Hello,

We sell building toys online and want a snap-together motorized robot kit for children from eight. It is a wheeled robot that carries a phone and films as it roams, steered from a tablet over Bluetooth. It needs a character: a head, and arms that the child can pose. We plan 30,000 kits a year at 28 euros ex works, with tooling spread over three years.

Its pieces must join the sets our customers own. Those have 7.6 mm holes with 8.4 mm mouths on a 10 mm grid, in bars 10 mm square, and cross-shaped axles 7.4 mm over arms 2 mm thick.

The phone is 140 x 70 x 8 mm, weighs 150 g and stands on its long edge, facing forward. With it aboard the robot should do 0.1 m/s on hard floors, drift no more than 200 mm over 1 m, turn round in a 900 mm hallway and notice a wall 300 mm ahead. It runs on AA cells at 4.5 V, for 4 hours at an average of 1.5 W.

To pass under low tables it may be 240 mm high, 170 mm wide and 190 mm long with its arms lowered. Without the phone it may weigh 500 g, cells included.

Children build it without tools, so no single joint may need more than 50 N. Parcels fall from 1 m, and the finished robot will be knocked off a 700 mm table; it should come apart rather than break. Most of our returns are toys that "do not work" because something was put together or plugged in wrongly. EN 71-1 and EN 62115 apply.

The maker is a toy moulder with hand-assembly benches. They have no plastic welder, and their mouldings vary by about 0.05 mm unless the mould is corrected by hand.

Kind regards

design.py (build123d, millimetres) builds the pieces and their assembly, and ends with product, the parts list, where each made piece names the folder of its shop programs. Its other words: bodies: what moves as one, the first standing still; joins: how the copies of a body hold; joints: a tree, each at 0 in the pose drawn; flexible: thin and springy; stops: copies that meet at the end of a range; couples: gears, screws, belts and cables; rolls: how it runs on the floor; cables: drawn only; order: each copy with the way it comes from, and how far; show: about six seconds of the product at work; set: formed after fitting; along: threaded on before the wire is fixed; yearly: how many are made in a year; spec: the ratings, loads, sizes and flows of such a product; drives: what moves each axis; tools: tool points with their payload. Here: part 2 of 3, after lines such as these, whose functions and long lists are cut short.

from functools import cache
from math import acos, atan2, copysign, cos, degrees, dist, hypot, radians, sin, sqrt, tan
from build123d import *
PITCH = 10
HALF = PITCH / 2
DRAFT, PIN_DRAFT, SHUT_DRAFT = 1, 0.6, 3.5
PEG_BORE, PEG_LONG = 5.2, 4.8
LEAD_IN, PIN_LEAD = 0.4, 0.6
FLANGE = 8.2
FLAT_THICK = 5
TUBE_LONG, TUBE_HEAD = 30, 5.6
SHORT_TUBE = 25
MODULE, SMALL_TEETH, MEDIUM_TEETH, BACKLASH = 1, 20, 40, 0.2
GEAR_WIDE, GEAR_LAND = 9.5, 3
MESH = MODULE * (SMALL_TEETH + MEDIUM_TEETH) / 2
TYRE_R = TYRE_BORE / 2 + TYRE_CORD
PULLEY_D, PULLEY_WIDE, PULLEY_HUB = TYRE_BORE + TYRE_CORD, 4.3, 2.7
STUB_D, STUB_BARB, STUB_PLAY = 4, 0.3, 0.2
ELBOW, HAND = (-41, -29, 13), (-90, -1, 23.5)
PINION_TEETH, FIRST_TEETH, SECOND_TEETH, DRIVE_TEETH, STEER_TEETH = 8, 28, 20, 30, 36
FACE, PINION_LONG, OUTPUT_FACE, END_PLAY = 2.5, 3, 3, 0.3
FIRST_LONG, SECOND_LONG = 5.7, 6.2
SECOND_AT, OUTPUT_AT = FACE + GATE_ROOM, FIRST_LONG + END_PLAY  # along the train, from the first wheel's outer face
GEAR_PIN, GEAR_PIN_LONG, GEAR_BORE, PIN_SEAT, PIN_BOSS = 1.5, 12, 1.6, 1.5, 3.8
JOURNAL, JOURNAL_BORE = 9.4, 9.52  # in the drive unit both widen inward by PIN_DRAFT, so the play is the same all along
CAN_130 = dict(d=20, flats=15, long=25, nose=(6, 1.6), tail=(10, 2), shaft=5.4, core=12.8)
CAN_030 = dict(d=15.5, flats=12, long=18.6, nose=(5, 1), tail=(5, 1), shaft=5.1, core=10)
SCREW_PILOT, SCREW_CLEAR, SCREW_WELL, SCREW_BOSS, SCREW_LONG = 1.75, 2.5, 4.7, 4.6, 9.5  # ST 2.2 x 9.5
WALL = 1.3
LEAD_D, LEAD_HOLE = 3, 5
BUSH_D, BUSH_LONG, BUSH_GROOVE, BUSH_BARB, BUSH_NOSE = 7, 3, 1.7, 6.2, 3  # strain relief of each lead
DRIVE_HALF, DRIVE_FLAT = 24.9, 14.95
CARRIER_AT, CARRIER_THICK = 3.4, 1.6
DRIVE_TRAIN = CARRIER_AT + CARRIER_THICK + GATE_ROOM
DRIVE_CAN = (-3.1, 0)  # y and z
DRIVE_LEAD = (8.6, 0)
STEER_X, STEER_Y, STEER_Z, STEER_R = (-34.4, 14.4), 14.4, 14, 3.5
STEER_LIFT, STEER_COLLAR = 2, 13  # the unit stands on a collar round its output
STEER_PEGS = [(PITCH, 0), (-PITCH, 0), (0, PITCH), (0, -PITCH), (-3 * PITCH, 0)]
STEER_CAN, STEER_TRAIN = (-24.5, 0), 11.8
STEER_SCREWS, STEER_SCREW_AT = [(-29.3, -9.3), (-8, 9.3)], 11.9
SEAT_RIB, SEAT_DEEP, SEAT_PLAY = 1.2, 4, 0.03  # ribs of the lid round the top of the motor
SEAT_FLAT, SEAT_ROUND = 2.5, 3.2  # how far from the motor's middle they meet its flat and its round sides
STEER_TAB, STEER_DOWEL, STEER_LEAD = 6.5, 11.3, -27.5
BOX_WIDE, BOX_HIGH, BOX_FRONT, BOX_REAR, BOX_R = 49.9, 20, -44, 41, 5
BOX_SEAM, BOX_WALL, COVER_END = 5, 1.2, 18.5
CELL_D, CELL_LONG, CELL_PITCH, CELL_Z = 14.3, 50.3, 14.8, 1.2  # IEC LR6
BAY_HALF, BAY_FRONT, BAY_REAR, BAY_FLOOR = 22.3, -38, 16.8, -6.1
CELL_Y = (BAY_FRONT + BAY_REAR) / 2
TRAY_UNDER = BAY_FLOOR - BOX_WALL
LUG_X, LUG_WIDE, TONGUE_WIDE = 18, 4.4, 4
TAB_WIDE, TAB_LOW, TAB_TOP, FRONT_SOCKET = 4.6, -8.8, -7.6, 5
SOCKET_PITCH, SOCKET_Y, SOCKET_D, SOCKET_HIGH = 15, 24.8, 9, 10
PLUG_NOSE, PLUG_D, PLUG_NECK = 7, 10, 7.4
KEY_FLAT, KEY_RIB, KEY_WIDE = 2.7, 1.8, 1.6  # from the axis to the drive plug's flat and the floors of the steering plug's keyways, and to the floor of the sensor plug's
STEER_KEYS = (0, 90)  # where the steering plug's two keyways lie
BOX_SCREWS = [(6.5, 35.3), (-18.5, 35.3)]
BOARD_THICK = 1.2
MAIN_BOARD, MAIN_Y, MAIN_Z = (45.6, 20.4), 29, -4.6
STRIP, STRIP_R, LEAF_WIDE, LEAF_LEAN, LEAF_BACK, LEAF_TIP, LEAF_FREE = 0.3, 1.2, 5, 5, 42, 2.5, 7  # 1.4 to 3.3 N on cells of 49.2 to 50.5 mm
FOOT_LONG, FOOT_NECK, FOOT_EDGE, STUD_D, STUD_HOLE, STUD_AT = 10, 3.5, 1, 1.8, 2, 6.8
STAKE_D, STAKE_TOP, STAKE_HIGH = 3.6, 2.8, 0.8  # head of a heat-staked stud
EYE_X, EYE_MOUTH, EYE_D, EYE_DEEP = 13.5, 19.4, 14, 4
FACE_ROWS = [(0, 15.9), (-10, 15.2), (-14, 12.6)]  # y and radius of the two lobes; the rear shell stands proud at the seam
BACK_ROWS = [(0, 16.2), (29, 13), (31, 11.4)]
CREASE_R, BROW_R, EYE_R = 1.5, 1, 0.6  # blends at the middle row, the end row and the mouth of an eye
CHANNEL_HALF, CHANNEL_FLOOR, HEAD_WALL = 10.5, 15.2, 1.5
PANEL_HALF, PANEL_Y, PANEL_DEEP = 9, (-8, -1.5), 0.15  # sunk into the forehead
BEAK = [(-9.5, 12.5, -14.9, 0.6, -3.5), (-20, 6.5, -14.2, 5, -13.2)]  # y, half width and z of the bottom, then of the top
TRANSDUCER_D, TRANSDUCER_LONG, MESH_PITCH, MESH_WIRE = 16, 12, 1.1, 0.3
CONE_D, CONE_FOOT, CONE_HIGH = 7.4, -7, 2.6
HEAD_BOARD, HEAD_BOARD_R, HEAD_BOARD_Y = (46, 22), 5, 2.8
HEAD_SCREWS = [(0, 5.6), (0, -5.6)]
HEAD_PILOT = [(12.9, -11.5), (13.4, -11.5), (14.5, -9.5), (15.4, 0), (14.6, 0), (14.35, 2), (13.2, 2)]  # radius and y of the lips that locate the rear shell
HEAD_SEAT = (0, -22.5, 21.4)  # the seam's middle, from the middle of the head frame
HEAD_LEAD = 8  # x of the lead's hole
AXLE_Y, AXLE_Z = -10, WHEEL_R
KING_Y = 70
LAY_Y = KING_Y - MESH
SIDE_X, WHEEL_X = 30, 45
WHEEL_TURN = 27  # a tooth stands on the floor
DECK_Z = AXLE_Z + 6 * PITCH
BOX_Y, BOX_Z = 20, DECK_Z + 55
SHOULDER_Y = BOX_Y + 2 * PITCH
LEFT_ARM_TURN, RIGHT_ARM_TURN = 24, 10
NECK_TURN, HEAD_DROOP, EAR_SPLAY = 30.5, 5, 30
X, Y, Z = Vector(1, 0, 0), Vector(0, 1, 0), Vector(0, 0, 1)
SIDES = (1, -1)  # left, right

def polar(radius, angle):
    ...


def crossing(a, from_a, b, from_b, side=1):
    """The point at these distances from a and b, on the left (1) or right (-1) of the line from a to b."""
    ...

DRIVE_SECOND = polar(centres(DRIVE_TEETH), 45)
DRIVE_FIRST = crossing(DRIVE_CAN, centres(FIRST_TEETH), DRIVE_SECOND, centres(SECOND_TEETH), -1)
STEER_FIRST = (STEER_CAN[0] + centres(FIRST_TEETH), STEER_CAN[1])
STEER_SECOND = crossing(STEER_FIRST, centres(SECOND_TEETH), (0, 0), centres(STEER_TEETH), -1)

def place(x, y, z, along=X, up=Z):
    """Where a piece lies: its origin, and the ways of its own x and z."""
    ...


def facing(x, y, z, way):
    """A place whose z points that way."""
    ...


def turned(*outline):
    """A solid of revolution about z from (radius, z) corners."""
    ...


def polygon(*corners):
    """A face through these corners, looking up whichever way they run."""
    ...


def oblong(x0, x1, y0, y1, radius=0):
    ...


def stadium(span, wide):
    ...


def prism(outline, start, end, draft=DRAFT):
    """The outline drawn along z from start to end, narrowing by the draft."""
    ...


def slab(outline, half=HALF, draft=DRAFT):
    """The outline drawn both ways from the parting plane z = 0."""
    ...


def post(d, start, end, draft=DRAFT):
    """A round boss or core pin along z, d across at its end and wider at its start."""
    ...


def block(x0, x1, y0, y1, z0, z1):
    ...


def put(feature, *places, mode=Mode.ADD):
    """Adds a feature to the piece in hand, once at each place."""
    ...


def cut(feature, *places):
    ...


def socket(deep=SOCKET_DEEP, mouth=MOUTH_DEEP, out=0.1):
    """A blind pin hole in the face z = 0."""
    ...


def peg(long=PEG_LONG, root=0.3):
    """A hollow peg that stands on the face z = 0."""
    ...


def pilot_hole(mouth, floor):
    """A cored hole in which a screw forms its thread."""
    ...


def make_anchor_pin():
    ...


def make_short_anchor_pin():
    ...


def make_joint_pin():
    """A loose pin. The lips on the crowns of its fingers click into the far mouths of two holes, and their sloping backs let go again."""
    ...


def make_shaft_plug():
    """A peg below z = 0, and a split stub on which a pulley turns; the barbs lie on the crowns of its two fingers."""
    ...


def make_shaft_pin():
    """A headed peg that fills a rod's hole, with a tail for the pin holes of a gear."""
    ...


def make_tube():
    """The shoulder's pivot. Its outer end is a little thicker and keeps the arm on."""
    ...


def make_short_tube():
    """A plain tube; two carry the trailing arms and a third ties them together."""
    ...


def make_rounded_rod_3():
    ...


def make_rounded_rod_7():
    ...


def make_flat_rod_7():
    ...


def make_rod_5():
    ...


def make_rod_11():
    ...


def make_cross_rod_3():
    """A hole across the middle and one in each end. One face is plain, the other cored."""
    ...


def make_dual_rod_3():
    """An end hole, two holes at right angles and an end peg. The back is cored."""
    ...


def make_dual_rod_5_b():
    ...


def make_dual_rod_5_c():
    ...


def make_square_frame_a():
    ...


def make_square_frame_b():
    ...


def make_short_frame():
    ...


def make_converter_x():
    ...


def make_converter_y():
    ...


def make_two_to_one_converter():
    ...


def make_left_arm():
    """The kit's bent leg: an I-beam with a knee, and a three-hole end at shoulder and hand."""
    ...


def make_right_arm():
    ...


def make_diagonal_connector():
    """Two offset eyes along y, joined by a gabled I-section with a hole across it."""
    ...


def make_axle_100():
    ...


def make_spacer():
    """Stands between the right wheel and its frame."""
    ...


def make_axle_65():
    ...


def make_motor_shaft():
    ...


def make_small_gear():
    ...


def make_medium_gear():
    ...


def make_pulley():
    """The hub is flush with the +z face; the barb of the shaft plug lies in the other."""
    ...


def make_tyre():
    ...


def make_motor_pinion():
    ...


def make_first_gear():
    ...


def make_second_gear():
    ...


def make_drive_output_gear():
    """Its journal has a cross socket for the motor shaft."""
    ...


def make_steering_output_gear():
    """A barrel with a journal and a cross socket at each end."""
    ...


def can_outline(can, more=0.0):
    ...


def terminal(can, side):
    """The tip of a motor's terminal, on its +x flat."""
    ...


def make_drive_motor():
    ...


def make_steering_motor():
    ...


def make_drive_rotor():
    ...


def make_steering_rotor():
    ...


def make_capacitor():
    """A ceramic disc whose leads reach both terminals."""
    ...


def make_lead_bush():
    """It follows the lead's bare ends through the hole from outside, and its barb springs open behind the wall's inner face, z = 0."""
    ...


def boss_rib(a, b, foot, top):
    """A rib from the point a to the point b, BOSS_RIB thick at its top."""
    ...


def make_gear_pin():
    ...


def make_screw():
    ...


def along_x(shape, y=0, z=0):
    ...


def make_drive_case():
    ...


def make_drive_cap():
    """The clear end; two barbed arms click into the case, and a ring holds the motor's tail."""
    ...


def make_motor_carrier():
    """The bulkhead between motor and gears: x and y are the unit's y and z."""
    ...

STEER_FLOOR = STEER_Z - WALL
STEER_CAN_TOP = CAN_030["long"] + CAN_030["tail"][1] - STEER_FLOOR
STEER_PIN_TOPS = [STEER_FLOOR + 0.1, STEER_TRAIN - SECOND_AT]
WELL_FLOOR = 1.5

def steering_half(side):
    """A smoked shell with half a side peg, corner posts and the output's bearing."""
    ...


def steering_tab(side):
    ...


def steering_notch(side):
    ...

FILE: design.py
@cache
def make_steering_case():
    """The lower half, in which the motor and the gears are set."""
    floor, second_top = -STEER_FLOOR - 0.1, STEER_TRAIN - SECOND_AT - SECOND_LONG - END_PLAY
    wall = WALL / 2 - STEER_Y
    with BuildPart() as part:
        add(steering_half(-1))
        put(prism(can_outline(CAN_030, 1.3), floor, floor + 7), STEER_CAN)
        cut(prism(oblong(STEER_X[0] + WALL + 0.1, STEER_CAN[0] - 4, -5.6, 5.6), floor + 7.1, -STEER_FLOOR))  # room for the terminals
        put(post(SCREW_BOSS - 0.2, floor, STEER_SCREW_AT - WELL_FLOOR, 0.55), *STEER_SCREWS)
        put(post(PIN_BOSS - 0.2, floor, STEER_TRAIN - FIRST_LONG - END_PLAY, 0.55), STEER_FIRST)
        put(post(PIN_BOSS, floor, second_top, 0.55), STEER_SECOND)
        add(boss_rib(STEER_SECOND, STEER_FIRST, floor, second_top - END_PLAY))
        for spread in SIDES:  # two struts to the side wall
            add(boss_rib(STEER_SECOND, (STEER_SECOND[0] + spread * HALF, wall), floor, -END_PLAY))
        cut(prism(can_outline(CAN_030, 0.12), floor + 7.1, -STEER_FLOOR, 0.55), STEER_CAN)
        put(post(1.8, 0, 2.2, 0), *[(STEER_DOWEL, k * STEER_DOWEL) for k in SIDES])
        add([steering_tab(side) for side in SIDES])
        shoulder = -STEER_Z - STEER_LIFT
        add(post(STEER_COLLAR, 0.6 - STEER_Z, shoulder))
        cut(post(JOURNAL_BORE, 0, shoulder, 0))
        put(peg(root=STEER_LIFT + 0.6), *[facing(x, y, shoulder, -Z) for x, y in STEER_PEGS])
        cut(post(PEG_BORE - 0.1, shoulder, -STEER_Z), *STEER_PEGS)
        for at, top in zip((STEER_FIRST, STEER_SECOND), STEER_PIN_TOPS):
            cut(post(PIN_SEAT, top, top - GEAR_PIN_LONG, 0), at)
        cut(pilot_hole(STEER_SCREW_AT - WELL_FLOOR, STEER_SCREW_AT - SCREW_LONG - 1), *STEER_SCREWS)
        cut(post(1.8, -STEER_Z, 0), *STEER_SCREWS)
    return part.part


def motor_seat():
    """Four ribs of the lid that centre the top of the motor's can; two of them hold it down. The origin is on the motor's axis."""
    roof, low, half = STEER_FLOOR + 0.1, STEER_CAN_TOP - SEAT_DEEP, SEAT_RIB / 2
    end, side_wall = STEER_X[0] + WALL / 2 - STEER_CAN[0], STEER_Y - WALL / 2
    rest, lead = STEER_CAN_TOP + SEAT_PLAY, 0.5
    with BuildPart() as part:
        for side in SIDES:
            add(prism(oblong(end, 2 - CAN_030["flats"] / 2, side * SEAT_FLAT - half, side * SEAT_FLAT + half), roof, low, PIN_DRAFT))
            add(prism(oblong(SEAT_ROUND - half, SEAT_ROUND + half, side * (CAN_030["d"] / 2 - 1.3), side * side_wall), roof, low, PIN_DRAFT))
        loft([Pos(0, 0, z) * can_outline(CAN_030, more) for z, more in ((low, lead), (low + 2 * lead, 2 * SEAT_PLAY), (rest, SEAT_PLAY))], ruled=True, mode=Mode.SUBTRACT)
    return part.part


@cache
def make_steering_lid():
    roof = STEER_FLOOR + 0.1
    with BuildPart() as part:
        add(steering_half(1))
        for x, y in STEER_SCREWS:
            left = x - 3.4 if x - 6 > STEER_X[0] else STEER_X[0] + 0.7
            add(prism(oblong(left, x + 3.4, y - copysign(3.3, y), copysign(STEER_Y - 0.7, y), 2), roof, STEER_SCREW_AT - WELL_FLOOR, 0))
        put(motor_seat(), STEER_CAN)
        put(post(PIN_BOSS, roof, STEER_TRAIN + END_PLAY), STEER_FIRST)
        put(peg(root=0.6), *[(x, y, STEER_Z) for x, y in STEER_PEGS])
        cut(post(GEAR_PIN + 0.05, STEER_TRAIN, STEER_PIN_TOPS[0] + 0.1, 0), STEER_FIRST)
        cut(post(1.92, 0, 2.6, 0), *[(STEER_DOWEL, k * STEER_DOWEL) for k in SIDES])
        cut([steering_notch(side) for side in SIDES])
        cut(post(SCREW_WELL, STEER_Z, STEER_SCREW_AT), *STEER_SCREWS)
        cut(post(SCREW_CLEAR, STEER_Z, 0, 0), *STEER_SCREWS)
    return part.part


# ================================================================ battery box
FOOT_Z = TRAY_UNDER - STRIP
LEAF_MID = STRIP_R + STRIP / 2
LEAF_LONG = (CELL_Z - FOOT_Z - STRIP - STRIP_R) / cos(radians(LEAF_LEAN)) - 2 * LEAF_MID * tan(radians(LEAF_LEAN))
LEAF_CREST = LEAF_LONG * sin(radians(LEAF_LEAN)) - 2 * LEAF_MID * cos(radians(LEAF_LEAN)) + STRIP_R + STRIP
FOOT_Y = CELL_LONG / 2 + LEAF_CREST  # from the middle of the cells
CELL_XS = [-CELL_PITCH, 0, CELL_PITCH]
TONGUE_LOW, TONGUE_TOP, LIP_END = 7.2, 8.2, 22.5
LUG_LOW, LUG_TOP = 6.1, 7.4
BASE_FRONT = BOX_FRONT + BOX_WALL + 0.2


def box_section(wall=0.0):
    """Across the box: drafted sides between round corners."""
    half, high = BOX_WIDE / 2 - wall, BOX_HIGH / 2 - wall
    top = half - high * tan(radians(DRAFT))
    with BuildSketch() as sketch:
        Polygon((half, 0), (top, high), (-top, high), (-half, 0), (-top, -high), (top, -high), align=None)
        fillet([v for v in sketch.vertices() if abs(v.Y) > 1], BOX_R - wall - 0.02)
    return sketch.face()


@cache
def box_solid(wall=0, front=BOX_FRONT, rear=BOX_REAR):
    """The outside of the box, or with a wall its inside."""
    half = BOX_WIDE / 2 - wall + 0.05
    with BuildPart() as part:
        add(Plane.XZ * prism(box_section(wall), -front + 1, -rear - 1, 0))
        add(slab(oblong(-half, half, front, rear, 0.6 if wall else 1.6), BOX_HIGH / 2 + 1), mode=Mode.INTERSECT)
    return part.part


def trough(x, y0, y1, start, end, radius):
    """A drafted pocket whose long bottom edges are round."""
    with BuildPart() as part:
        add(prism(oblong(-x, x, y0, y1), start, end))
        fillet([e for e in part.edges().filter_by(Axis.Y) if abs(e.center().Z - end) < 0.01], radius)
    return part.part


def cell_bay():
    return trough(BAY_HALF, BAY_FRONT, BAY_REAR, BOX_SEAM + 0.1, BAY_FLOOR, 4)


def board_room():
    """Under the white rear end."""
    half, front, rear = BOX_WIDE / 2 - BOX_WALL, BAY_REAR + BOX_WALL, BOX_REAR - BOX_WALL
    with BuildPart() as part:
        add(trough(half, COVER_END + BOX_WALL - 0.1, rear, TRAY_UNDER - 0.1, BOX_HIGH / 2 - BOX_WALL, BOX_R - BOX_WALL))
        add(prism(oblong(0.4 - half, half - 0.4, front, rear - 1), TRAY_UNDER - 0.1, BOX_SEAM - BOX_WALL))
    return part.part


def tongue_window(side):
    x = side * CELL_PITCH / 2
    return prism(oblong(x - TONGUE_WIDE / 2 - 0.5, x + TONGUE_WIDE / 2 + 0.5, COVER_END - 0.3, LIP_END + 1), BOX_SEAM - BOX_WALL - 0.1, TONGUE_TOP + 0.1, SHUT_DRAFT)


def front_corings():
    spans = [(-4.6, 4.6), (15.4, 23.6), (-23.6, -15.4)]
    return [prism(oblong(a, b, BOX_FRONT + BOX_WALL + 0.1, BAY_FRONT - BOX_WALL), -BOX_SEAM, BOX_SEAM - BOX_WALL) for a, b in spans]


def box_side(side, y):
    return facing(side * BOX_WIDE / 2, y, 0, X * side)


def foot(x, end):
    """Where a contact lies under the tray: at the front (-1) or the rear (1)."""
    return Pos(x, CELL_Y + end * FOOT_Y, FOOT_Z) * Rot(0, 0, 90 + 90 * end)


STUDS = [foot(x, end) * Pos(0, STUD_AT) for x in CELL_XS for end in SIDES]


def staked_stud():
    """It fills the hole in a contact's foot, and its head holds the foot flat against the tray."""
    return turned((0, STRIP), (STUD_HOLE / 2, STRIP), (STUD_HOLE / 2, 0), (STAKE_D / 2, 0), (STAKE_TOP / 2, -STAKE_HIGH), (0, -STAKE_HIGH))


def tab_slot(out=1 - BOX_FRONT):
    return block(-TAB_WIDE / 2 - 0.3, TAB_WIDE / 2 + 0.3, -out, BASE_FRONT - 0.15, TAB_LOW - 0.1, TAB_TOP + 0.1)


@cache
def make_box_body():
    """The cell tray opens upward, the room for the board downward."""
    roof = BOX_HIGH / 2 - BOX_WALL + 0.1
    with BuildPart() as part:
        add(box_solid())
        cut(prism(oblong(-40, 40, BOX_FRONT - 9, COVER_END + 0.15), BOX_HIGH, BOX_SEAM, 0.55))
        cut(prism(oblong(-40, 40, BASE_FRONT - 0.25, BOX_REAR + 9), -BOX_HIGH, -BOX_SEAM, 0.55))
        add(prism(oblong(-BAY_HALF, BAY_HALF, BAY_FRONT - BOX_WALL, BAY_REAR + BOX_WALL), -BOX_SEAM, TRAY_UNDER))
        cut(cell_bay())
        cut(board_room())
        cut(front_corings())
        for side in SIDES:
            x = side * CELL_PITCH / 2
            add(prism(oblong(x - 0.7, x + 0.7, CELL_Y - 18, CELL_Y + 18), BAY_FLOOR - 0.1, -2))  # parts the cells
            add(block(x - TONGUE_WIDE / 2, x + TONGUE_WIDE / 2, COVER_END + 0.5, LIP_END, TONGUE_TOP + 0.1, roof))  # the lip behind which the cover clicks
            cut(tongue_window(side))
            x = side * LUG_X
            add(block(x - LUG_WIDE / 2, x + LUG_WIDE / 2, BASE_FRONT, BASE_FRONT + 1.6, BOX_SEAM, LUG_TOP))
            add(block(x - LUG_WIDE / 2, x + LUG_WIDE / 2, BOX_FRONT + 0.2, BASE_FRONT, LUG_LOW, LUG_TOP))
        cut(prism(oblong(-LEAF_WIDE / 2 - 0.3, LEAF_WIDE / 2 + 0.3, -1.8, 0.2), 0, 3), *[foot(x, end) for x in CELL_XS for end in SIDES])
        put(staked_stud(), *STUDS)
        put(post(SCREW_BOSS - 0.2, roof, MAIN_Z + BOARD_THICK, 0.55), *BOX_SCREWS)
        cut(pilot_hole(MAIN_Z + BOARD_THICK, 6.5), *BOX_SCREWS)
        cut(post(PLUG_NOSE + 0.4, BOX_HIGH, BOX_SEAM, 0), *[(k * SOCKET_PITCH, SOCKET_Y) for k in (-1, 0, 1)])
        put(peg(), *[box_side(side, k * PITCH) for side in SIDES for k in SIDES])
        cut(socket(FRONT_SOCKET), *[facing(side * PITCH, BOX_FRONT, 0, -Y) for side in SIDES])
        cut(tab_slot())
    return part.part


BOX_SCREW_AT = MAIN_Z - WELL_FLOOR


def base_room():
    return box_solid(BOX_WALL, BOX_FRONT - PITCH, BOX_REAR - BOX_WALL)


@cache
def make_box_base():
    """The dark underside. It hooks into the body's front, and clamps the board."""
    floor = BOX_WALL - BOX_HIGH / 2 - 0.1
    with BuildPart() as part:
        add(box_solid())
        add(block(-30, 30, BASE_FRONT, BOX_REAR + 1, -BOX_HIGH, -BOX_SEAM), mode=Mode.INTERSECT)
        cut(base_room())
        add(block(-TAB_WIDE / 2, TAB_WIDE / 2, BOX_FRONT + 0.3, BASE_FRONT + 1.8, TAB_LOW, TAB_TOP))
        add(prism(oblong(-TAB_WIDE, TAB_WIDE, BASE_FRONT + 0.1, BASE_FRONT + 2.4), floor, TAB_TOP - 0.1))  # with two ribs it ties the tab to the pegs
        put(prism(oblong(-0.5, 0.5, BASE_FRONT + 1, 2.5 * PITCH), floor, TAB_TOP - 0.2), *[(side * (TAB_WIDE - 0.7), 0) for side in SIDES])
        put(post(SCREW_WELL + 2.2, floor, MAIN_Z - 0.4), *BOX_SCREWS)
        put(post(SCREW_BOSS, floor, MAIN_Z), *BOX_SCREWS)
        put(post(2.2, floor, MAIN_Z), *[(x, MAIN_Y - 8.6) for x in (-20.5, -7.5, 7.5, 20.5)])  # bear the push of a plug
        put(peg(), *[facing(0, y, -BOX_HIGH / 2, -Z) for y in (0, 2 * PITCH)])
        cut(post(SCREW_WELL, -BOX_HIGH / 2, BOX_SCREW_AT), *BOX_SCREWS)
        cut(post(SCREW_CLEAR, -BOX_HIGH / 2, 0, 0), *BOX_SCREWS)
    return part.part


def cover_room():
    return box_solid(BOX_WALL, BOX_FRONT + BOX_WALL, COVER_END + PITCH)


def lug_window(side, out=1 - BOX_FRONT):
    return block(side * LUG_X - LUG_WIDE / 2 - 0.1, side * LUG_X + LUG_WIDE / 2 + 0.1, -out, BASE_FRONT + 0.1, LUG_LOW - 0.1, LUG_TOP + 0.1)


@cache
def make_battery_cover():
    """It slides back onto two lugs, and its barbed tongues click in under the rear end."""
    roof = BOX_HIGH / 2 - BOX_WALL + 0.1
    tongue = polygon((COVER_END - 1.8, TONGUE_LOW), (LIP_END + 1.7, TONGUE_LOW), (LIP_END + 1.7, TONGUE_TOP - 0.2), (LIP_END + 0.5, TONGUE_TOP + 0.45), (LIP_END + 0.3, TONGUE_TOP + 0.45),
                     (LIP_END + 0.05, TONGUE_TOP), (COVER_END, TONGUE_TOP), (COVER_END, roof), (COVER_END - 1.9, roof))
    with BuildPart() as part:
        add(box_solid())
        add(block(-30, 30, BOX_FRONT - 1, COVER_END, BOX_SEAM, BOX_HIGH), mode=Mode.INTERSECT)
        cut(cover_room())
        put(along_x(prism(tongue, -TONGUE_WIDE / 2, TONGUE_WIDE / 2, 0)), *[(side * CELL_PITCH / 2, 0) for side in SIDES])
        cut([lug_window(side) for side in SIDES])
        cut(prism(stadium(7, 1.2), BOX_HIGH / 2 + 0.1, BOX_HIGH / 2 - 0.25, 5), *[(0, y) for y in (3, 5.4, 7.8)])  # thumb grip
    return part.part


def leaf():
    """A spring leaf that rises from its foot, leans on the cell and turns back as a lead-in."""
    with BuildPart() as part:
        with BuildSketch(Plane.YZ):
            with BuildLine():
                flat = Line((FOOT_LONG, STRIP / 2), (0, STRIP / 2))
                knee = JernArc(flat @ 1, flat % 1, LEAF_MID, -90 - LEAF_LEAN)
                stem = PolarLine(knee @ 1, LEAF_LONG, direction=knee % 1)
                crest = JernArc(stem @ 1, stem % 1, LEAF_MID, LEAF_BACK)
                PolarLine(crest @ 1, LEAF_TIP, direction=crest % 1)
            trace(line_width=STRIP)
        extrude(amount=LEAF_WIDE / 2, both=True)
    return part.part


def contact(xs):
    with BuildPart() as part:
        put(leaf(), *[(x, 0) for x in xs])
        extrude(oblong(xs[0] - LEAF_WIDE / 2 - FOOT_EDGE, xs[-1] + LEAF_WIDE / 2 + FOOT_EDGE, FOOT_NECK, FOOT_LONG), STRIP)
        cut(post(STUD_HOLE, 0, STRIP, 0), *[(x, STUD_AT) for x in xs])
    return part.part


@cache
def make_end_contact():
    return contact([0])


@cache
def make_bridge_contact():
    return contact([-CELL_PITCH / 2, CELL_PITCH / 2])


@cache
def make_cell():
    r, shoulder = CELL_D / 2, CELL_LONG - 1.2
    return turned((0, 0), (r - 0.4, 0), (r, 0.5), (r, shoulder - 0.5), (r - 0.4, shoulder), (2.55, shoulder), (2.55, CELL_LONG), (0, CELL_LONG))


LEG_D, LEG_HOLE = 0.8, 1.0
MOTOR_LEGS, SENSOR_LEGS = [(-2, 0), (2, 0)], [(-1.5, -1.5), (1.5, -1.5), (-1.5, 1.5), (1.5, 1.5)]
SOCKET_LEGS = {-SOCKET_PITCH: MOTOR_LEGS, 0: SENSOR_LEGS, SOCKET_PITCH: MOTOR_LEGS}
CELL_PADS = [(-7.5, 26), (7.5, 26)]  # plus and minus


@cache
def make_main_board():
    """Its origin lies under the middle of the box."""
    wide, deep = MAIN_BOARD
    with BuildPart() as part:
        extrude(oblong(-wide / 2, wide / 2, MAIN_Y - deep / 2, MAIN_Y + deep / 2, 1), BOARD_THICK)
        cut(post(SCREW_CLEAR, 0, BOARD_THICK, 0), *BOX_SCREWS)
        cut(post(LEG_HOLE, 0, BOARD_THICK, 0), *CELL_PADS, *[(at + x, SOCKET_Y + y) for at, legs in SOCKET_LEGS.items() for x, y in legs])
    return part.part


PLUG_IN, PLUG_LOW, PLUG_STEP, PLUG_TOP = 7.5, 14, 27, 32.5  # heights over the tip


def plug_key(at, wide, high):
    """A flat or a keyway on the +y side of a plug's nose."""
    return block(-wide / 2, wide / 2, at, PLUG_NOSE, 0, high)


def plug_socket(legs, key_at, key_wide, turns=(0,)):
    bore = post(PLUG_NOSE - 0.04, SOCKET_HIGH, SOCKET_HIGH - PLUG_IN, 0)
    for turn in turns:
        bore = bore - Rot(0, 0, turn) * plug_key(key_at + 0.1, key_wide - 0.2, SOCKET_HIGH)
    with BuildPart() as part:
        add(post(SOCKET_D, 0, SOCKET_HIGH, 0))
        cut(bore)
        put(post(LEG_D, 0, -BOARD_THICK - 1, 0), *legs)
    return part.part


@cache
def make_drive_socket():
    return plug_socket(MOTOR_LEGS, KEY_FLAT, PLUG_NOSE)


@cache
def make_steering_socket():
    return plug_socket(MOTOR_LEGS, KEY_FLAT, KEY_WIDE, STEER_KEYS)


@cache
def make_sensor_socket():
    return plug_socket(SENSOR_LEGS, KEY_RIB, KEY_WIDE)


def plug(key_at, key_wide, turns=(0,)):
    """The moulded end of a lead. Each kind goes in one way round, and only into a socket of its own kind."""
    nose, body, neck = PLUG_NOSE / 2, PLUG_D / 2, PLUG_NECK / 2
    with BuildPart() as part:
        add(turned((0, 0), (nose - LEAD_IN, 0), (nose, LEAD_IN), (nose, PLUG_LOW), (body, PLUG_LOW), (body - 0.3, PLUG_STEP - 0.6), (body - 0.8, PLUG_STEP), (neck, PLUG_STEP),
                   (neck - 0.2, PLUG_TOP - 0.5), (neck - 0.7, PLUG_TOP), (0, PLUG_TOP)))
        cut(plug_key(key_at, key_wide, PLUG_IN + 0.5), *[Rot(0, 0, turn) for turn in turns])
    return part.part


@cache
def make_drive_plug():
    return plug(KEY_FLAT, PLUG_NOSE)


@cache
def make_steering_plug():
    return plug(KEY_FLAT, KEY_WIDE, STEER_KEYS)


@cache
def make_sensor_plug():
    return plug(KEY_RIB, KEY_WIDE)


# ================================================================ head: the seam is y = 0
def across_y(y, outline):
    return Plane.XZ.offset(-y) * outline


def along_y(shape, x=0, z=0):
    """A shape whose z runs along the head's y."""
    return facing(x, 0, z, Y) * shape


def head_body(rows, wall=0.0):
    """Two round lobes with a shallow channel between them on top."""
    (y0, r0), (y1, r1), (y2, r2) = rows
    step = wall if y2 < 0 else -wall
    floor = [(y0 - y1 * 0.01, CHANNEL_FLOOR - wall), (y2, r1 - (0.2 if y2 < 0 else 1.2) - wall)]
    half = CHANNEL_HALF + 0.3 * wall
    with BuildPart() as part:
        loft([across_y(y, stadium(2 * EYE_X, 2 * (r - wall))) for y, r in ((y0, r0), (y1 + 0.4 * step, r1), (y2 + step, r2 + 0.5 * wall))], ruled=True)
        if not wall:
            for y, radius in ((y2, BROW_R), (y1, CREASE_R)):
                fillet([e for e in part.edges() if abs((e @ 0).Y - y) + abs((e @ 1).Y - y) < 0.01], radius)
        loft([across_y(y, polygon((-half, z), (half, z), (half + 4.5, z + 2), (-half - 4.5, z + 2))) for y, z in floor], ruled=True, mode=Mode.SUBTRACT)
    return part.part


def beak(wall=0.0):
    rows = [(y + 2 * wall * k, wide - 1.6 * wall, low + wall, max(narrow - wall, 0.5), high - 1.2 * wall * (1 - k) + 1.1 * wall * k) for k, (y, wide, low, narrow, high) in enumerate(BEAK)]
    with BuildPart() as part:
        loft([across_y(y, polygon((-wide, low), (wide, low), (narrow, high), (-narrow, high))) for y, wide, low, narrow, high in rows], ruled=True)
    return part.part


FACE_Y = FACE_ROWS[-1][0]
TRANSDUCER_Y = HEAD_BOARD_Y - TRANSDUCER_LONG
HEAD_SCREW_AT = HEAD_BOARD_Y + BOARD_THICK + WELL_FLOOR
HEAD_PEGS = [-HEAD_SEAT[1] - PITCH, -HEAD_SEAT[1]]
LEAD_PADS = [(x, 0) for x in (-3, -1, 1, 3)]


def eye_cone():
    return turned((0, FACE_Y - 0.1), (EYE_MOUTH / 2 + 0.07, FACE_Y - 0.1), (EYE_D / 2, FACE_Y + EYE_DEEP), (EYE_D / 2, TRANSDUCER_Y), (0, TRANSDUCER_Y))


@cache
def make_face_shell():
    seat = TRANSDUCER_D / 2 + 0.1
    pilot = turned(*HEAD_PILOT) & prism(oblong(PITCH, 2 * PITCH, -3, 3), FACE_Y, HALF)
    with BuildPart() as part:
        add(head_body(FACE_ROWS))
        add(beak())
        cut(head_body(FACE_ROWS, HEAD_WALL))
        cut(beak(HEAD_WALL))
        for side in SIDES:
            add(along_y(turned((0, FACE_Y + 1), (EYE_MOUTH / 2 + 1.1, FACE_Y + 1), (seat + 1.3, TRANSDUCER_Y - 1), (seat + 1.2, -4), (seat, -4), (seat - 0.05, TRANSDUCER_Y), (0, TRANSDUCER_Y)), side * EYE_X))
            cut(along_y(eye_cone(), side * EYE_X))
            add(along_y(Rot(0, 0, 90 - 90 * side) * pilot, side * EYE_X))
        fillet([e for e in part.edges().filter_by(GeomType.CIRCLE) if abs(e.arc_center.Y - FACE_Y) < 0.01 and abs(e.radius - EYE_MOUTH / 2) < 0.1], EYE_R)
        loft([across_y(y, oblong(-PANEL_HALF, PANEL_HALF, CHANNEL_FLOOR - PANEL_DEEP + y * tan(radians(DRAFT)), 2 * PITCH)) for y in PANEL_Y], mode=Mode.SUBTRACT)
        for x, z in HEAD_SCREWS:
            add(along_y(post(SCREW_BOSS - 0.2, FACE_Y + 1, HEAD_BOARD_Y, 0.55), x, z))
            cut(along_y(pilot_hole(HEAD_BOARD_Y, FACE_Y + 6), x, z))
    return part.part


@cache
def make_rear_shell():
    back, under = BACK_ROWS[-1][0], HALF - HEAD_SEAT[2]
    with BuildPart() as part:
        add(head_body(BACK_ROWS))
        put(post(FLANGE + 0.8, -11, under), *[(0, y) for y in HEAD_PEGS])
        put(peg(), *[facing(0, y, under, -Z) for y in HEAD_PEGS])
        cut(post(PEG_BORE - 0.1, under, under + 2), (0, HEAD_PEGS[1]))
        cut(head_body(BACK_ROWS, HEAD_WALL))
        for x, z in HEAD_SCREWS:
            add(along_y(post(SCREW_WELL + 2.2, back - 1, HEAD_BOARD_Y + BOARD_THICK + 0.4, 0.8), x, z))
            add(along_y(post(SCREW_BOSS, HEAD_SCREW_AT, HEAD_BOARD_Y + BOARD_THICK), x, z))
            cut(along_y(post(SCREW_WELL, back, HEAD_SCREW_AT, 0.8), x, z))
            cut(along_y(post(SCREW_CLEAR, back, 0, 0), x, z))
        cut(along_y(post(LEAD_HOLE, back, back - 2, 0), HEAD_LEAD))
    return part.part


TRANSDUCER_LEGS = [(0, -5), (0, 5)]


@cache
def make_head_board():
    wide, high = HEAD_BOARD
    with BuildPart() as part:
        extrude(oblong(-wide / 2, wide / 2, -high / 2, high / 2, HEAD_BOARD_R), BOARD_THICK)
        cut(post(SCREW_CLEAR, 0, BOARD_THICK, 0), *HEAD_SCREWS)
        cut(post(LEG_HOLE, 0, BOARD_THICK, 0), *LEAD_PADS, *[(side * EYE_X + x, y) for side in SIDES for x, y in TRANSDUCER_LEGS])
    return part.part


@cache
def make_transducer():
    """A can with a woven mesh before its cone; it stands on z = 0 and looks along -z."""
    r, front = TRANSDUCER_D / 2, -TRANSDUCER_LONG
    with BuildPart() as part:
        add(turned((0, 0), (r, 0), (r, front), (r - 1.2, front), (r - 1.2, CONE_FOOT), (0, CONE_FOOT)))
        with Locations((0, 0, front + 0.3)), PolarLocations(0, 2, start_angle=45, angular_range=180):
            for across in (k * MESH_PITCH for k in range(-5, 6)):
                with Locations((0, across)):
                    Box(2 * sqrt((r - 0.6) ** 2 - across**2), MESH_WIRE, MESH_WIRE)
        put(post(LEG_D, 0, BOARD_THICK + 1, 0), *TRANSDUCER_LEGS)
    return part.part


@cache
def make_transducer_cone():
    r, rim = CONE_D / 2, CONE_FOOT - CONE_HIGH
    return turned((0, CONE_FOOT), (1, CONE_FOOT), (r, rim + 0.3), (r, rim), (r - 0.2, rim), (0, CONE_FOOT - 0.8))


# ================================================================ where the pieces lie
def grid(x, y, level, along=X, up=Z):
    """A place on the kit's grid; level 0 is the wheel axle."""
    return place(x, y, AXLE_Z + level * PITCH, along, up)


def pin_at(x, y, level, way):
    return facing(x, y, AXLE_Z + level * PITCH, way)


def point(where, *at):
    return (where * Pos(*at)).position


def way(where, axis):
    return point(where, axis) - where.position


def meshing(turn, a, b, teeth_a, teeth_b):
    """How far the gear at b is turned when it meshes with the gear at a."""
    line = degrees(atan2(b[1] - a[1], b[0] - a[0]))
    return line + 180 + 180 / teeth_b + (line - turn) * teeth_a / teeth_b


def train(turn, output_teeth, second, first, can):
    """The turns of a unit's second gear, first gear and motor pinion."""
    b = meshing(turn, (0, 0), second, output_teeth, PINION_TEETH)
    a = meshing(b, second, first, SECOND_TEETH, PINION_TEETH)
    return b, a, meshing(a, first, can, FIRST_TEETH, PINION_TEETH)


def spun(where, at, z, turn, flip=0):
    return where * Pos(*at, z) * Rot(0, 0, turn) * Rot(flip, 0, 0)


AXLE = grid(0, AXLE_Y, 0, Y, X)
DRIVE = grid(0, AXLE_Y, 3)
DRIVE_AXIS = grid(0, AXLE_Y, 3, Y, X)
DRIVE_TURN = meshing(WHEEL_TURN, (0, 0), (0, MESH), MEDIUM_TEETH, SMALL_TEETH)
DRIVE_TURNS = train(DRIVE_TURN, DRIVE_TEETH, DRIVE_SECOND, DRIVE_FIRST, DRIVE_CAN)
DRIVE_MOTOR = spun(DRIVE_AXIS, DRIVE_CAN, CARRIER_AT, 0)
GEAR_END = WHEEL_X + GEAR_WIDE / 2

KING, LAY = grid(0, KING_Y, 0), grid(0, LAY_Y, 0)
KING_TURN = 90
LAY_TURN = meshing(KING_TURN, (0, KING_Y), (0, LAY_Y), MEDIUM_TEETH, SMALL_TEETH)
STEER_TURN = meshing(LAY_TURN, (0, LAY_Y), (0, KING_Y), MEDIUM_TEETH, SMALL_TEETH)
STEER_TURNS = train(STEER_TURN, STEER_TEETH, STEER_SECOND, STEER_FIRST, STEER_CAN)
STEER = place(0, KING_Y, DECK_Z + HALF + STEER_LIFT + STEER_Z)

STEER_MOTOR = spun(STEER, STEER_CAN, STEER_CAN_TOP, 180)

# each trailing arm hangs by its middle hole on a tube in a leg; the load on its wheel presses its flank against a pin in the converter
LEG_Y = KING_Y + PITCH
TRAIL = sqrt(PITCH**2 - (AXLE_Z - TYRE_R) ** 2)
TRAIL_WAY = Vector(0, TRAIL, TYRE_R - AXLE_Z).normalized()
TAIL_Y, TAIL_X = LEG_Y + TRAIL, HALF - END_PLAY - STUB_PLAY - PULLEY_WIDE / 2

# the braces run on a 3-4-5 slope from the chassis to the deck
BRACE_LOW, BRACE_TOP = Vector(0, 2 * PITCH, AXLE_Z + 3 * PITCH), Vector(0, 6 * PITCH, DECK_Z)
BRACE_WAY = (BRACE_TOP - BRACE_LOW).normalized()

BOX = place(0, BOX_Y, BOX_Z)
BOARD_TOP = MAIN_Z + BOARD_THICK
PLUG_TIP = BOARD_TOP + SOCKET_HIGH - PLUG_IN

LINK, SAG = 6 * PITCH, 2 * PITCH * tan(radians(HEAD_DROOP))
NECK_FOOT = [(BOX_Y, BOX_Z), (SHOULDER_Y, BOX_Z)]
NECK_REAR = (SHOULDER_Y - polar(LINK, NECK_TURN)[0], BOX_Z + polar(LINK, NECK_TURN)[1])
NECK_TOP = [crossing(NECK_FOOT[0], LINK, NECK_REAR, hypot(2 * PITCH, SAG)), NECK_REAR]
HEAD_PITCH = degrees(atan2(NECK_REAR[1] - NECK_TOP[0][1], NECK_REAR[0] - NECK_TOP[0][0])) + HEAD_DROOP
SKULL = Pos(0, *NECK_TOP[0]) * Rot(HEAD_PITCH, 0, 0) * Pos(0, PITCH, 0)
HEAD = SKULL * Pos(HEAD_SEAT)
AHEAD, UP = way(SKULL, -Y), way(SKULL, Z)


DRIVE_BUSH = DRIVE * facing(WALL + 0.1 - DRIVE_HALF, *DRIVE_LEAD, X)
STEER_BUSH = STEER * facing(STEER_LEAD, STEER_Y - WALL - 0.1, 0, -Y)
HEAD_BUSH = HEAD * facing(HEAD_LEAD, BACK_ROWS[-1][0] - HEAD_WALL - 0.1, 0, -Y)


def link(k, x):
    foot_, top = Vector(x, *NECK_FOOT[k]), Vector(x, *NECK_TOP[k])
    return place(*(foot_ + top) / 2, top - foot_, X)


def ear(side):
    along = Vector(side * sin(radians(EAR_SPLAY)), 0, cos(radians(EAR_SPLAY)))
    return SKULL * place(side * 2 * PITCH, 5 * HALF, 0, along, along.cross(Y))


def arm(side, turn):
    return place(side * (SIDE_X + 15), SHOULDER_Y, BOX_Z, Vector(0, *polar(1, turn)), X)


LEFT_ARM, RIGHT_ARM = arm(1, LEFT_ARM_TURN), arm(-1, RIGHT_ARM_TURN)


def pair(name, first=1):
    return [f"{name}-{first}", f"{name}-{first + 1}"]


def both(make):
    """The left and the right of what make gives for a side and its index."""
    return [make(side, k) for k, side in enumerate(SIDES)]


# Each pin: what it does, its place, and the one or two copies that it is pressed into.
ANCHOR_PINS = [
    ("low member", pin_at(-25, 10, 0, X), "Dual rod 5 B-3", "Square frame B-2"),
    ("keel", pin_at(0, 10, 0.5, Z), "Dual rod 5 B-3", "Rod 5-1"),
    ("spine", pin_at(0, 10, 4.5, Z), "Rounded rod 7 white-2", "Rounded rod 7 white-1"),
    ("post foot", pin_at(0, 10, 6.5, Z), "Rounded rod 3 white-1", "Cross rod 3-1"),
    ("post top", pin_at(0, 10, 9.5, Z), "Cross rod 3-1", "Rounded rod 7 grey-4"),
    *both(lambda s, k: ("upright", pin_at(s * 40, -35, 3, Y), "Rod 11-1", pair("Rounded rod 3 grey")[k])),
    *both(lambda s, k: ("front post", pin_at(s * SIDE_X, -25, 0, Y), pair("Square frame B")[k], pair("Dual rod 3")[k])),
    *both(lambda s, k: ("deck", pin_at(s * 20, AXLE_Y, 5.5, Z), "Rod 5-2", "Short frame-1")),
    *both(lambda s, k: ("deck", pin_at(s * 20, 10, 5.5, Z), "Rounded rod 7 white-1", "Short frame-1")),
    *both(lambda s, k: ("post seat", pin_at(s * 10, 10, 5.5, Z), "Rounded rod 7 white-1", "Rounded rod 3 white-1")),
    *both(lambda s, k: ("brace", facing(s * 35, BRACE_TOP.Y, BRACE_TOP.Z, X), pair("Converter Y white")[k], pair("Rounded rod 7 grey")[k])),
    *both(lambda s, k: ("truck post", pin_at(s * SIDE_X, KING_Y, 2.5, Z), pair("Cross rod 3", 2)[k], "Rounded rod 7 grey-3")),
    *both(lambda s, k: ("truck leg", pin_at(s * SIDE_X, KING_Y + HALF, 1, Y), pair("Cross rod 3", 2)[k], pair("Dual rod 5 C")[k])),
    *both(lambda s, k: ("arm stop", grid(s * 15, KING_Y, 0, TRAIL_WAY, X), pair("Converter Y white", 3)[k])),
    *both(lambda s, k: ("neck foot", facing(s * 35, *NECK_FOOT[0], X), pair("Rod 5 grey")[k], pair("Rounded rod 7 grey", 5)[k])),
    *both(lambda s, k: ("neck top", facing(s * 35, *NECK_TOP[0], X), pair("Converter Y grey")[k], pair("Rounded rod 7 grey", 5)[k])),
    *both(lambda s, k: ("neck top", facing(s * 35, *NECK_TOP[1], X), pair("Converter Y grey", 3)[k], pair("Flat rod 7")[k])),
    ("left hand", LEFT_ARM * Pos(*HAND[:2], HAND[2] - HALF), "Left arm-1"),
    ("right hand", RIGHT_ARM * Pos(*HAND[:2], HALF - HAND[2]), "Right arm-1"),
    ("under the spine", pin_at(0, 20, 3.5, Z), "Dual rod 5 B-2", "Rounded rod 7 white-2"),
    *both(lambda s, k: ("steering stop", pin_at(s * PITCH, 35, 0, Y), "Rod 11-2")),
]
SHORT_PINS = [
    ("rear member", pin_at(-25, 20, 3, X), "Dual rod 5 B-2", "Square frame B-2"),
    ("on the keel", pin_at(0, 20, 1.5, Z), "Rod 5-1", "Rounded rod 3 grey-3"),
    ("on the spacer", pin_at(20, 20, 2.5, Z), "Rounded rod 3 grey-3", "Dual rod 5 B-2"),
    *both(lambda s, k: ("brace foot", facing(s * 35, BRACE_LOW.Y, BRACE_LOW.Z, X), pair("Square frame B")[k], pair("Rounded rod 7 grey")[k])),
]
PINS = {f"{name}-{k + 1}": pin for name, table in (("Anchor pin", ANCHOR_PINS), ("Short anchor pin", SHORT_PINS)) for k, pin in enumerate(table)}


def pins(*jobs, side=None):
    """The pins that do these jobs, on both sides or on one."""
    return [name for name, pin in PINS.items() if pin[0] in jobs and (side is None or pin[1].position.X * side > 0)]


if __name__ == "__main__":
    assembly = Compound(children=[
        # chassis
        *[grid(s * SIDE_X, 0, 2, Y, X) * make_square_frame_b() for s in SIDES],  # Square frame B
        grid(0, AXLE_Y, 1, X, Y) * make_dual_rod_5_b(),  # Dual rod 5 B-1
        grid(0, 20, 3) * make_dual_rod_5_b(),  # Dual rod 5 B-2
        grid(0, 10, 0) * make_dual_rod_5_b(),  # Dual rod 5 B-3
        grid(0, 20, 1, Y) * make_rod_5(),  # Rod 5-1
        grid(0, -30, 3, X, Y) * make_rod_11(),  # Rod 11-1
        grid(0, 30, 0, X, Y) * make_rod_11(),  # Rod 11-2
        *[grid(s * 40, -40, 3, Z, Y) * make_rounded_rod_3() for s in SIDES],  # Rounded rod 3 grey
        grid(PITCH, 20, 2) * make_rounded_rod_3(),  # Rounded rod 3 grey-3
        *[grid(s * SIDE_X, -30, 0, -Z, -Y) * make_dual_rod_3() for s in SIDES],  # Dual rod 3
        *[grid(s * 60, 30, 0, X * -s, Y) * make_converter_x() for s in SIDES],  # Converter X
        # wheels
        spun(AXLE, (0, 0), GEAR_END, WHEEL_TURN) * make_axle_100(),  # Axle 100-1
        *[spun(AXLE, (0, 0), s * WHEEL_X, WHEEL_TURN) * make_medium_gear() for s in SIDES],  # Medium gear
        AXLE * Pos(0, 0, GEAR_WIDE - GEAR_END) * make_spacer(),  # Spacer-1
        spun(DRIVE_AXIS, (0, 0), WHEEL_X, DRIVE_TURN) * make_small_gear(),  # Small gear-1
        spun(DRIVE_AXIS, (0, 0), GEAR_END, DRIVE_TURN) * make_motor_shaft(),  # Motor shaft-1
        # drive unit
        DRIVE * make_drive_case(),  # Drive case-1
        DRIVE * make_drive_cap(),  # Drive cap-1
        DRIVE_AXIS * Pos(0, 0, CARRIER_AT) * make_motor_carrier(),  # Motor carrier-1
        DRIVE_MOTOR * make_drive_motor(),  # Drive motor-1
        DRIVE_MOTOR * make_drive_rotor(),  # Drive rotor-1
        spun(DRIVE_AXIS, DRIVE_CAN, DRIVE_TRAIN, DRIVE_TURNS[2]) * make_motor_pinion(),  # Motor pinion-1
        spun(DRIVE_AXIS, DRIVE_FIRST, DRIVE_TRAIN, DRIVE_TURNS[1]) * make_first_gear(),  # First gear-1
        spun(DRIVE_AXIS, DRIVE_SECOND, DRIVE_TRAIN + SECOND_AT, DRIVE_TURNS[0]) * make_second_gear(),  # Second gear-1
        spun(DRIVE_AXIS, (0, 0), DRIVE_TRAIN + OUTPUT_AT, DRIVE_TURN) * make_drive_output_gear(),  # Drive output gear-1
        spun(DRIVE_AXIS, DRIVE_FIRST, DRIVE_TRAIN + OUTPUT_AT - 0.2 - GEAR_PIN_LONG, 0) * make_gear_pin(),  # Gear pin-1
        spun(DRIVE_AXIS, DRIVE_SECOND, DRIVE_TRAIN + SECOND_AT + 0.1 + GEAR_PIN_LONG, 0, 180) * make_gear_pin(),  # Gear pin-2
        # deck and braces
        grid(0, AXLE_Y, 5) * make_rod_5(),  # Rod 5-2
        grid(0, 10, 5) * make_rounded_rod_7(),  # Rounded rod 7 white-1
        grid(0, 40, 4, Y) * make_rounded_rod_7(),  # Rounded rod 7 white-2
        grid(0, 25, 6, Y) * make_short_frame(),  # Short frame-1
        *[grid(s * SIDE_X, BRACE_TOP.Y, 6, X * -s) * make_converter_y() for s in SIDES],  # Converter Y white
        *[place(*(BRACE_TOP - BRACE_WAY * 3 * PITCH + X * s * 40), BRACE_WAY, X) * make_rounded_rod_7() for s in SIDES],  # Rounded rod 7 grey
        # steering unit
        STEER * make_steering_case(),  # Steering case-1
        STEER * make_steering_lid(),  # Steering lid-1
        STEER_MOTOR * make_steering_motor(),  # Steering motor-1
        STEER_MOTOR * make_steering_rotor(),  # Steering rotor-1
        spun(STEER, STEER_CAN, STEER_TRAIN - PINION_LONG, STEER_TURNS[2]) * make_motor_pinion(),  # Motor pinion-2
        spun(STEER, STEER_FIRST, STEER_TRAIN, STEER_TURNS[1], 180) * make_first_gear(),  # First gear-2
        spun(STEER, STEER_SECOND, STEER_TRAIN - SECOND_AT, STEER_TURNS[0], 180) * make_second_gear(),  # Second gear-2
        spun(STEER, (0, 0), 0, STEER_TURN) * make_steering_output_gear(),  # Steering output gear-1
        *[spun(STEER, at, top - GEAR_PIN_LONG, 0) * make_gear_pin() for at, top in zip((STEER_FIRST, STEER_SECOND), STEER_PIN_TOPS)],  # Gear pin
        *[STEER * Pos(*at, STEER_SCREW_AT) * make_screw() for at in STEER_SCREWS],  # Screw
        *[motor * Pos(terminal(can, 0) - X * 0.8) * make_capacitor() for motor, can in ((DRIVE_MOTOR, CAN_130), (STEER_MOTOR, CAN_030))],  # Capacitor
        # steering gears; of the three small ones on the lay shaft the first drives the truck and the others are collars
        spun(KING, (0, 0), 5 * PITCH - GEAR_WIDE / 2, STEER_TURN, 180) * make_motor_shaft(),  # Motor shaft-2
        spun(KING, (0, 0), 5 * PITCH, STEER_TURN) * make_small_gear(),  # Small gear-2
        spun(LAY, (0, 0), 5.3 * PITCH, LAY_TURN) * make_axle_65(),  # Axle 65-1
        spun(LAY, (0, 0), 5 * PITCH, LAY_TURN) * make_medium_gear(),  # Medium gear-3
        *[spun(LAY, (0, 0), level * PITCH, LAY_TURN) * make_small_gear() for level in (2, 3, -1)],  # Small gear
        # tail truck
        pin_at(0, KING_Y, 3.5, Z) * make_joint_pin(),  # Joint pin-1
        grid(0, KING_Y, 3) * make_rounded_rod_7(),  # Rounded rod 7 grey-3
        spun(KING, (0, 0), 2.5 * PITCH - GEAR_WIDE / 2, KING_TURN) * make_medium_gear(),  # Medium gear-4
        *[grid(s * PITCH, KING_Y, 3.5) * make_shaft_pin() for s in SIDES],  # Shaft pin
        grid(0, 10, 8, Z, X) * make_cross_rod_3(),  # Cross rod 3-1
        *[grid(s * SIDE_X, KING_Y, 1, Z, Y) * make_cross_rod_3() for s in SIDES],  # Cross rod 3
        *[grid(s * SIDE_X, LEG_Y, 2, -Z, X) * make_dual_rod_5_c() for s in SIDES],  # Dual rod 5 C
        *[pin_at(s * (HALF + SHORT_TUBE / 2), LEG_Y, 0, X) * make_short_tube() for s in SIDES],  # Short tube
        Pos(TRAIL_WAY * -PITCH) * pin_at(0, LEG_Y, 0, X) * make_short_tube(),  # Short tube-3
        *[grid(s * 20, KING_Y, 0, X * s) * make_converter_y() for s in SIDES],  # Converter Y white
        *[grid(s * PITCH, LEG_Y, 0, TRAIL_WAY, X) * make_rounded_rod_3() for s in SIDES],  # Rounded rod 3 grey
        *[facing(s * HALF, TAIL_Y, TYRE_R, X * -s) * make_shaft_plug() for s in SIDES],  # Shaft plug
        *[facing(s * TAIL_X, TAIL_Y, TYRE_R, X * s) * make_pulley() for s in SIDES],  # Pulley
        *[facing(s * TAIL_X, TAIL_Y, TYRE_R, X) * make_tyre() for s in SIDES],  # Tyre
        # the nose of the spine lies between the deck's bearer and this rod on the drive unit's rear pegs
        grid(0, 10, 3, X, Y) * make_rounded_rod_3(),  # Rounded rod 3 grey-6
        # chest
        grid(0, 10, 6) * make_rounded_rod_3(),  # Rounded rod 3 white-1
        grid(0, 30, 10, Y) * make_rounded_rod_7(),  # Rounded rod 7 grey-4
        *[BOX * place(s * SIDE_X, 0, 0, Y, X) * make_rod_5() for s in SIDES],  # Rod 5 grey
        *[facing(s * (25 + TUBE_LONG / 2), SHOULDER_Y, BOX_Z, X * s) * make_tube() for s in SIDES],  # Tube
        LEFT_ARM * make_left_arm(),  # Left arm-1
        RIGHT_ARM * make_right_arm(),  # Right arm-1
        # battery box
        BOX * make_box_body(),  # Box body-1
        BOX * make_box_base(),  # Box base-1
        BOX * make_battery_cover(),  # Battery cover-1
        *[BOX * foot(end * -CELL_PITCH, end) * make_end_contact() for end in SIDES],  # End contact
        *[BOX * foot(end * CELL_PITCH / 2, end) * make_bridge_contact() for end in SIDES],  # Bridge contact
        *[BOX * facing(x, CELL_Y - s * CELL_LONG / 2, CELL_Z, Y * s) * make_cell() for x, s in zip(CELL_XS, (1, -1, 1))],  # Cell
        BOX * Pos(0, 0, MAIN_Z) * make_main_board(),  # Main board-1
        BOX * Pos(SOCKET_PITCH, SOCKET_Y, BOARD_TOP) * make_drive_socket(),  # Drive socket-1
        BOX * Pos(-SOCKET_PITCH, SOCKET_Y, BOARD_TOP) * make_steering_socket(),  # Steering socket-1
        BOX * Pos(0, SOCKET_Y, BOARD_TOP) * make_sensor_socket(),  # Sensor socket-1
        BOX * Pos(SOCKET_PITCH, SOCKET_Y, PLUG_TIP) * make_drive_plug(),  # Drive plug-1
        BOX * Pos(-SOCKET_PITCH, SOCKET_Y, PLUG_TIP) * make_steering_plug(),  # Steering plug-1
        BOX * Pos(0, SOCKET_Y, PLUG_TIP) * make_sensor_plug(),  # Sensor plug-1
        *[BOX * facing(*at, BOX_SCREW_AT, -Z) * make_screw() for at in BOX_SCREWS],  # Screw
        # neck, head frame and ears
        *[link(0, s * 40) * make_rounded_rod_7() for s in SIDES],  # Rounded rod 7 grey
        *[link(1, s * (35 + FLAT_THICK / 2)) * make_flat_rod_7() for s in SIDES],  # Flat rod 7
        *[SKULL * place(s * SIDE_X, y, z, X * -s) * make_converter_y() for y, z in ((-PITCH, 0), (PITCH, -SAG)) for s in SIDES],  # Converter Y grey
        SKULL * place(0, 0, 0, Y) * make_square_frame_a(),  # Square frame A-1
        SKULL * place(0, 0, 0, Y) * make_rounded_rod_3(),  # Rounded rod 3 white-2
        *[SKULL * place(0, s * 15, -HALF, Y) * make_two_to_one_converter() for s in SIDES],  # Two-to-one converter
        *[ear(s) * make_diagonal_connector() for s in SIDES],  # Diagonal connector
        # head
        HEAD * make_face_shell(),  # Face shell-1
        HEAD * make_rear_shell(),  # Rear shell-1
        HEAD * facing(0, HEAD_BOARD_Y, 0, Y) * make_head_board(),  # Head board-1
        *[HEAD * facing(s * EYE_X, HEAD_BOARD_Y, 0, Y) * make_transducer() for s in SIDES],  # Transducer
        *[HEAD * facing(s * EYE_X, HEAD_BOARD_Y, 0, Y) * make_transducer_cone() for s in SIDES],  # Transducer cone
        *[HEAD * facing(x, HEAD_SCREW_AT, z, Y) * make_screw() for x, z in HEAD_SCREWS],  # Screw
        *[bush * make_lead_bush() for bush in (DRIVE_BUSH, STEER_BUSH, HEAD_BUSH)],  # Lead bush
        # pins
        *[pin[1] * make_anchor_pin() for pin in ANCHOR_PINS],  # Anchor pin
        *[pin[1] * make_short_anchor_pin() for pin in SHORT_PINS],  # Short anchor pin
    ])


# ================================================================ cables
WIRE, CORE = 1.2, 0.9
RED, BLACK = "#c8343c plastic", "#2a2a2c plastic"


def coil(start, end, radius, turns, phase):
    """Points at each quarter turn of a lead that is wound round the line from start to end."""
    axis = Plane(start, x_dir=Y.cross(Vector(end) - Vector(start)), z_dir=Vector(end) - Vector(start))
    steps = round(4 * turns)
    return [axis.from_local_coords((*polar(radius, phase + 90 * k), dist(start, end) * k / steps)) for k in range(steps + 1)]


def cable(d, finish, points, first=None, last=None):
    points = [Vector(p) for p in points]
    legs = [(b - a).normalized() for a, b in zip(points, points[1:])]
    ways = [first or legs[0], *[(a + b).normalized() for a, b in zip(legs, legs[1:])], last or legs[-1]]
    return {"d": d, "finish": finish, "through": [["chassis", list(p), list(w)] for p, w in zip(points, ways)]}


def plug_end(x):
    return point(BOX, x, SOCKET_Y, PLUG_TIP + PLUG_TOP)


def motor_lead(motor, can, leave, run, plug_x):
    """A red and a black wire side by side, from a motor's terminals to its plug."""
    apart = WIRE / 2
    return [cable(WIRE, finish, [point(motor, terminal(can, side)), point(motor, terminal(can, side) + leave), *[Vector(p) + Z * side * apart for p in run], plug_end(plug_x) + Y * side * apart], last=-Z)
            for side, finish in zip(SIDES, (BLACK, RED))]


def through(bush):
    """A lead's way out through its bush."""
    return [point(bush, 0, 0, z) for z in (BUSH_NOSE + 1, BUSH_NOSE, 0, -BUSH_GROOVE - BUSH_LONG)]


DRIVE_RUN = [*through(DRIVE_BUSH), (-33, -1, 51), (-41, 5, 51), (-42, 12, 58), (-40, 14, 70), *coil((-38.5, 18, 78), (-36, 24, 110), 5.3, 4, 270),
             (-33, 30, 118), (-31, 46, 124), (-30, 55, 137), (-28, 50, 153), (-20, 38, 165), (-6, 37, 171), (7, 41, 175)]
STEER_RUN = [point(STEER, STEER_X[0] + 2.6, 6, -2.5), *through(STEER_BUSH), (-24, 92, 104), (-14, 95, 111), (2, 91, 121), (18, 80, 133), (25, 74, 143), (31, 72, 151),
             *coil((31, 67, 160), (26, 62, 182), 5, 8.25, 20), (18, 60, 185), (9, 60, 189), (-4, 56, 193), (-13, 50, 190), (-15, 46, 182)]
SENSOR_RUN = [*through(HEAD_BUSH)[1:], (8, 1, 187), (8, 20, 170), (7.5, 36, 160), (7.5, 52, 156),
              (14, 68, 152), (26, 78, 153), (40, 80, 159), (50, 81, 167), (57, 81, 180), (55, 80, 190), (45, 75, 197), (33, 68, 201), (24, 62, 199), (10, 52, 190), (4, 47, 181), plug_end(0)]
UNDER_TRAY = FOOT_Z - 0.5


def sensor_core(pad, finish, x, z):
    """One of the four cores, from its pad on the head board through the white jacket."""
    start = [point(HEAD, pad[0], HEAD_BOARD_Y + BOARD_THICK + y, pad[1]) for y in (0, 4)]
    return cable(CORE, finish, [*start, *[Vector(p) + Vector(x, 0, z) * CORE / 2 for p in (point(HEAD_BUSH, 0, 0, 8), *SENSOR_RUN)]], last=-Z)


def cell_wire(end, finish, pad):
    x = copysign(CELL_PITCH - 3, pad[0])
    run = [(x, CELL_Y + end * (FOOT_Y - STUD_AT), UNDER_TRAY), (x, 17, UNDER_TRAY), (x * 0.9, 22, UNDER_TRAY + 0.2), (*pad, MAIN_Z)]
    return cable(CORE, finish, [point(BOX, p) for p in run])


# ================================================================ what holds what, and the order of assembly
def pressed(a, *others):
    return [[a, b, "press"] for b in others]


def step(come_from, *copies, travel=12):
    return {"put": list(copies), "from": list(come_from), "travel": travel}


def group(name, first, *steps):
    return {"group": name, "steps": [{"put": first if isinstance(first, list) else [first]}, *steps]}


def sides(make):
    """The steps for the left side, then those for the right."""
    return [s for k, side in enumerate(SIDES) for s in make(side, k)]
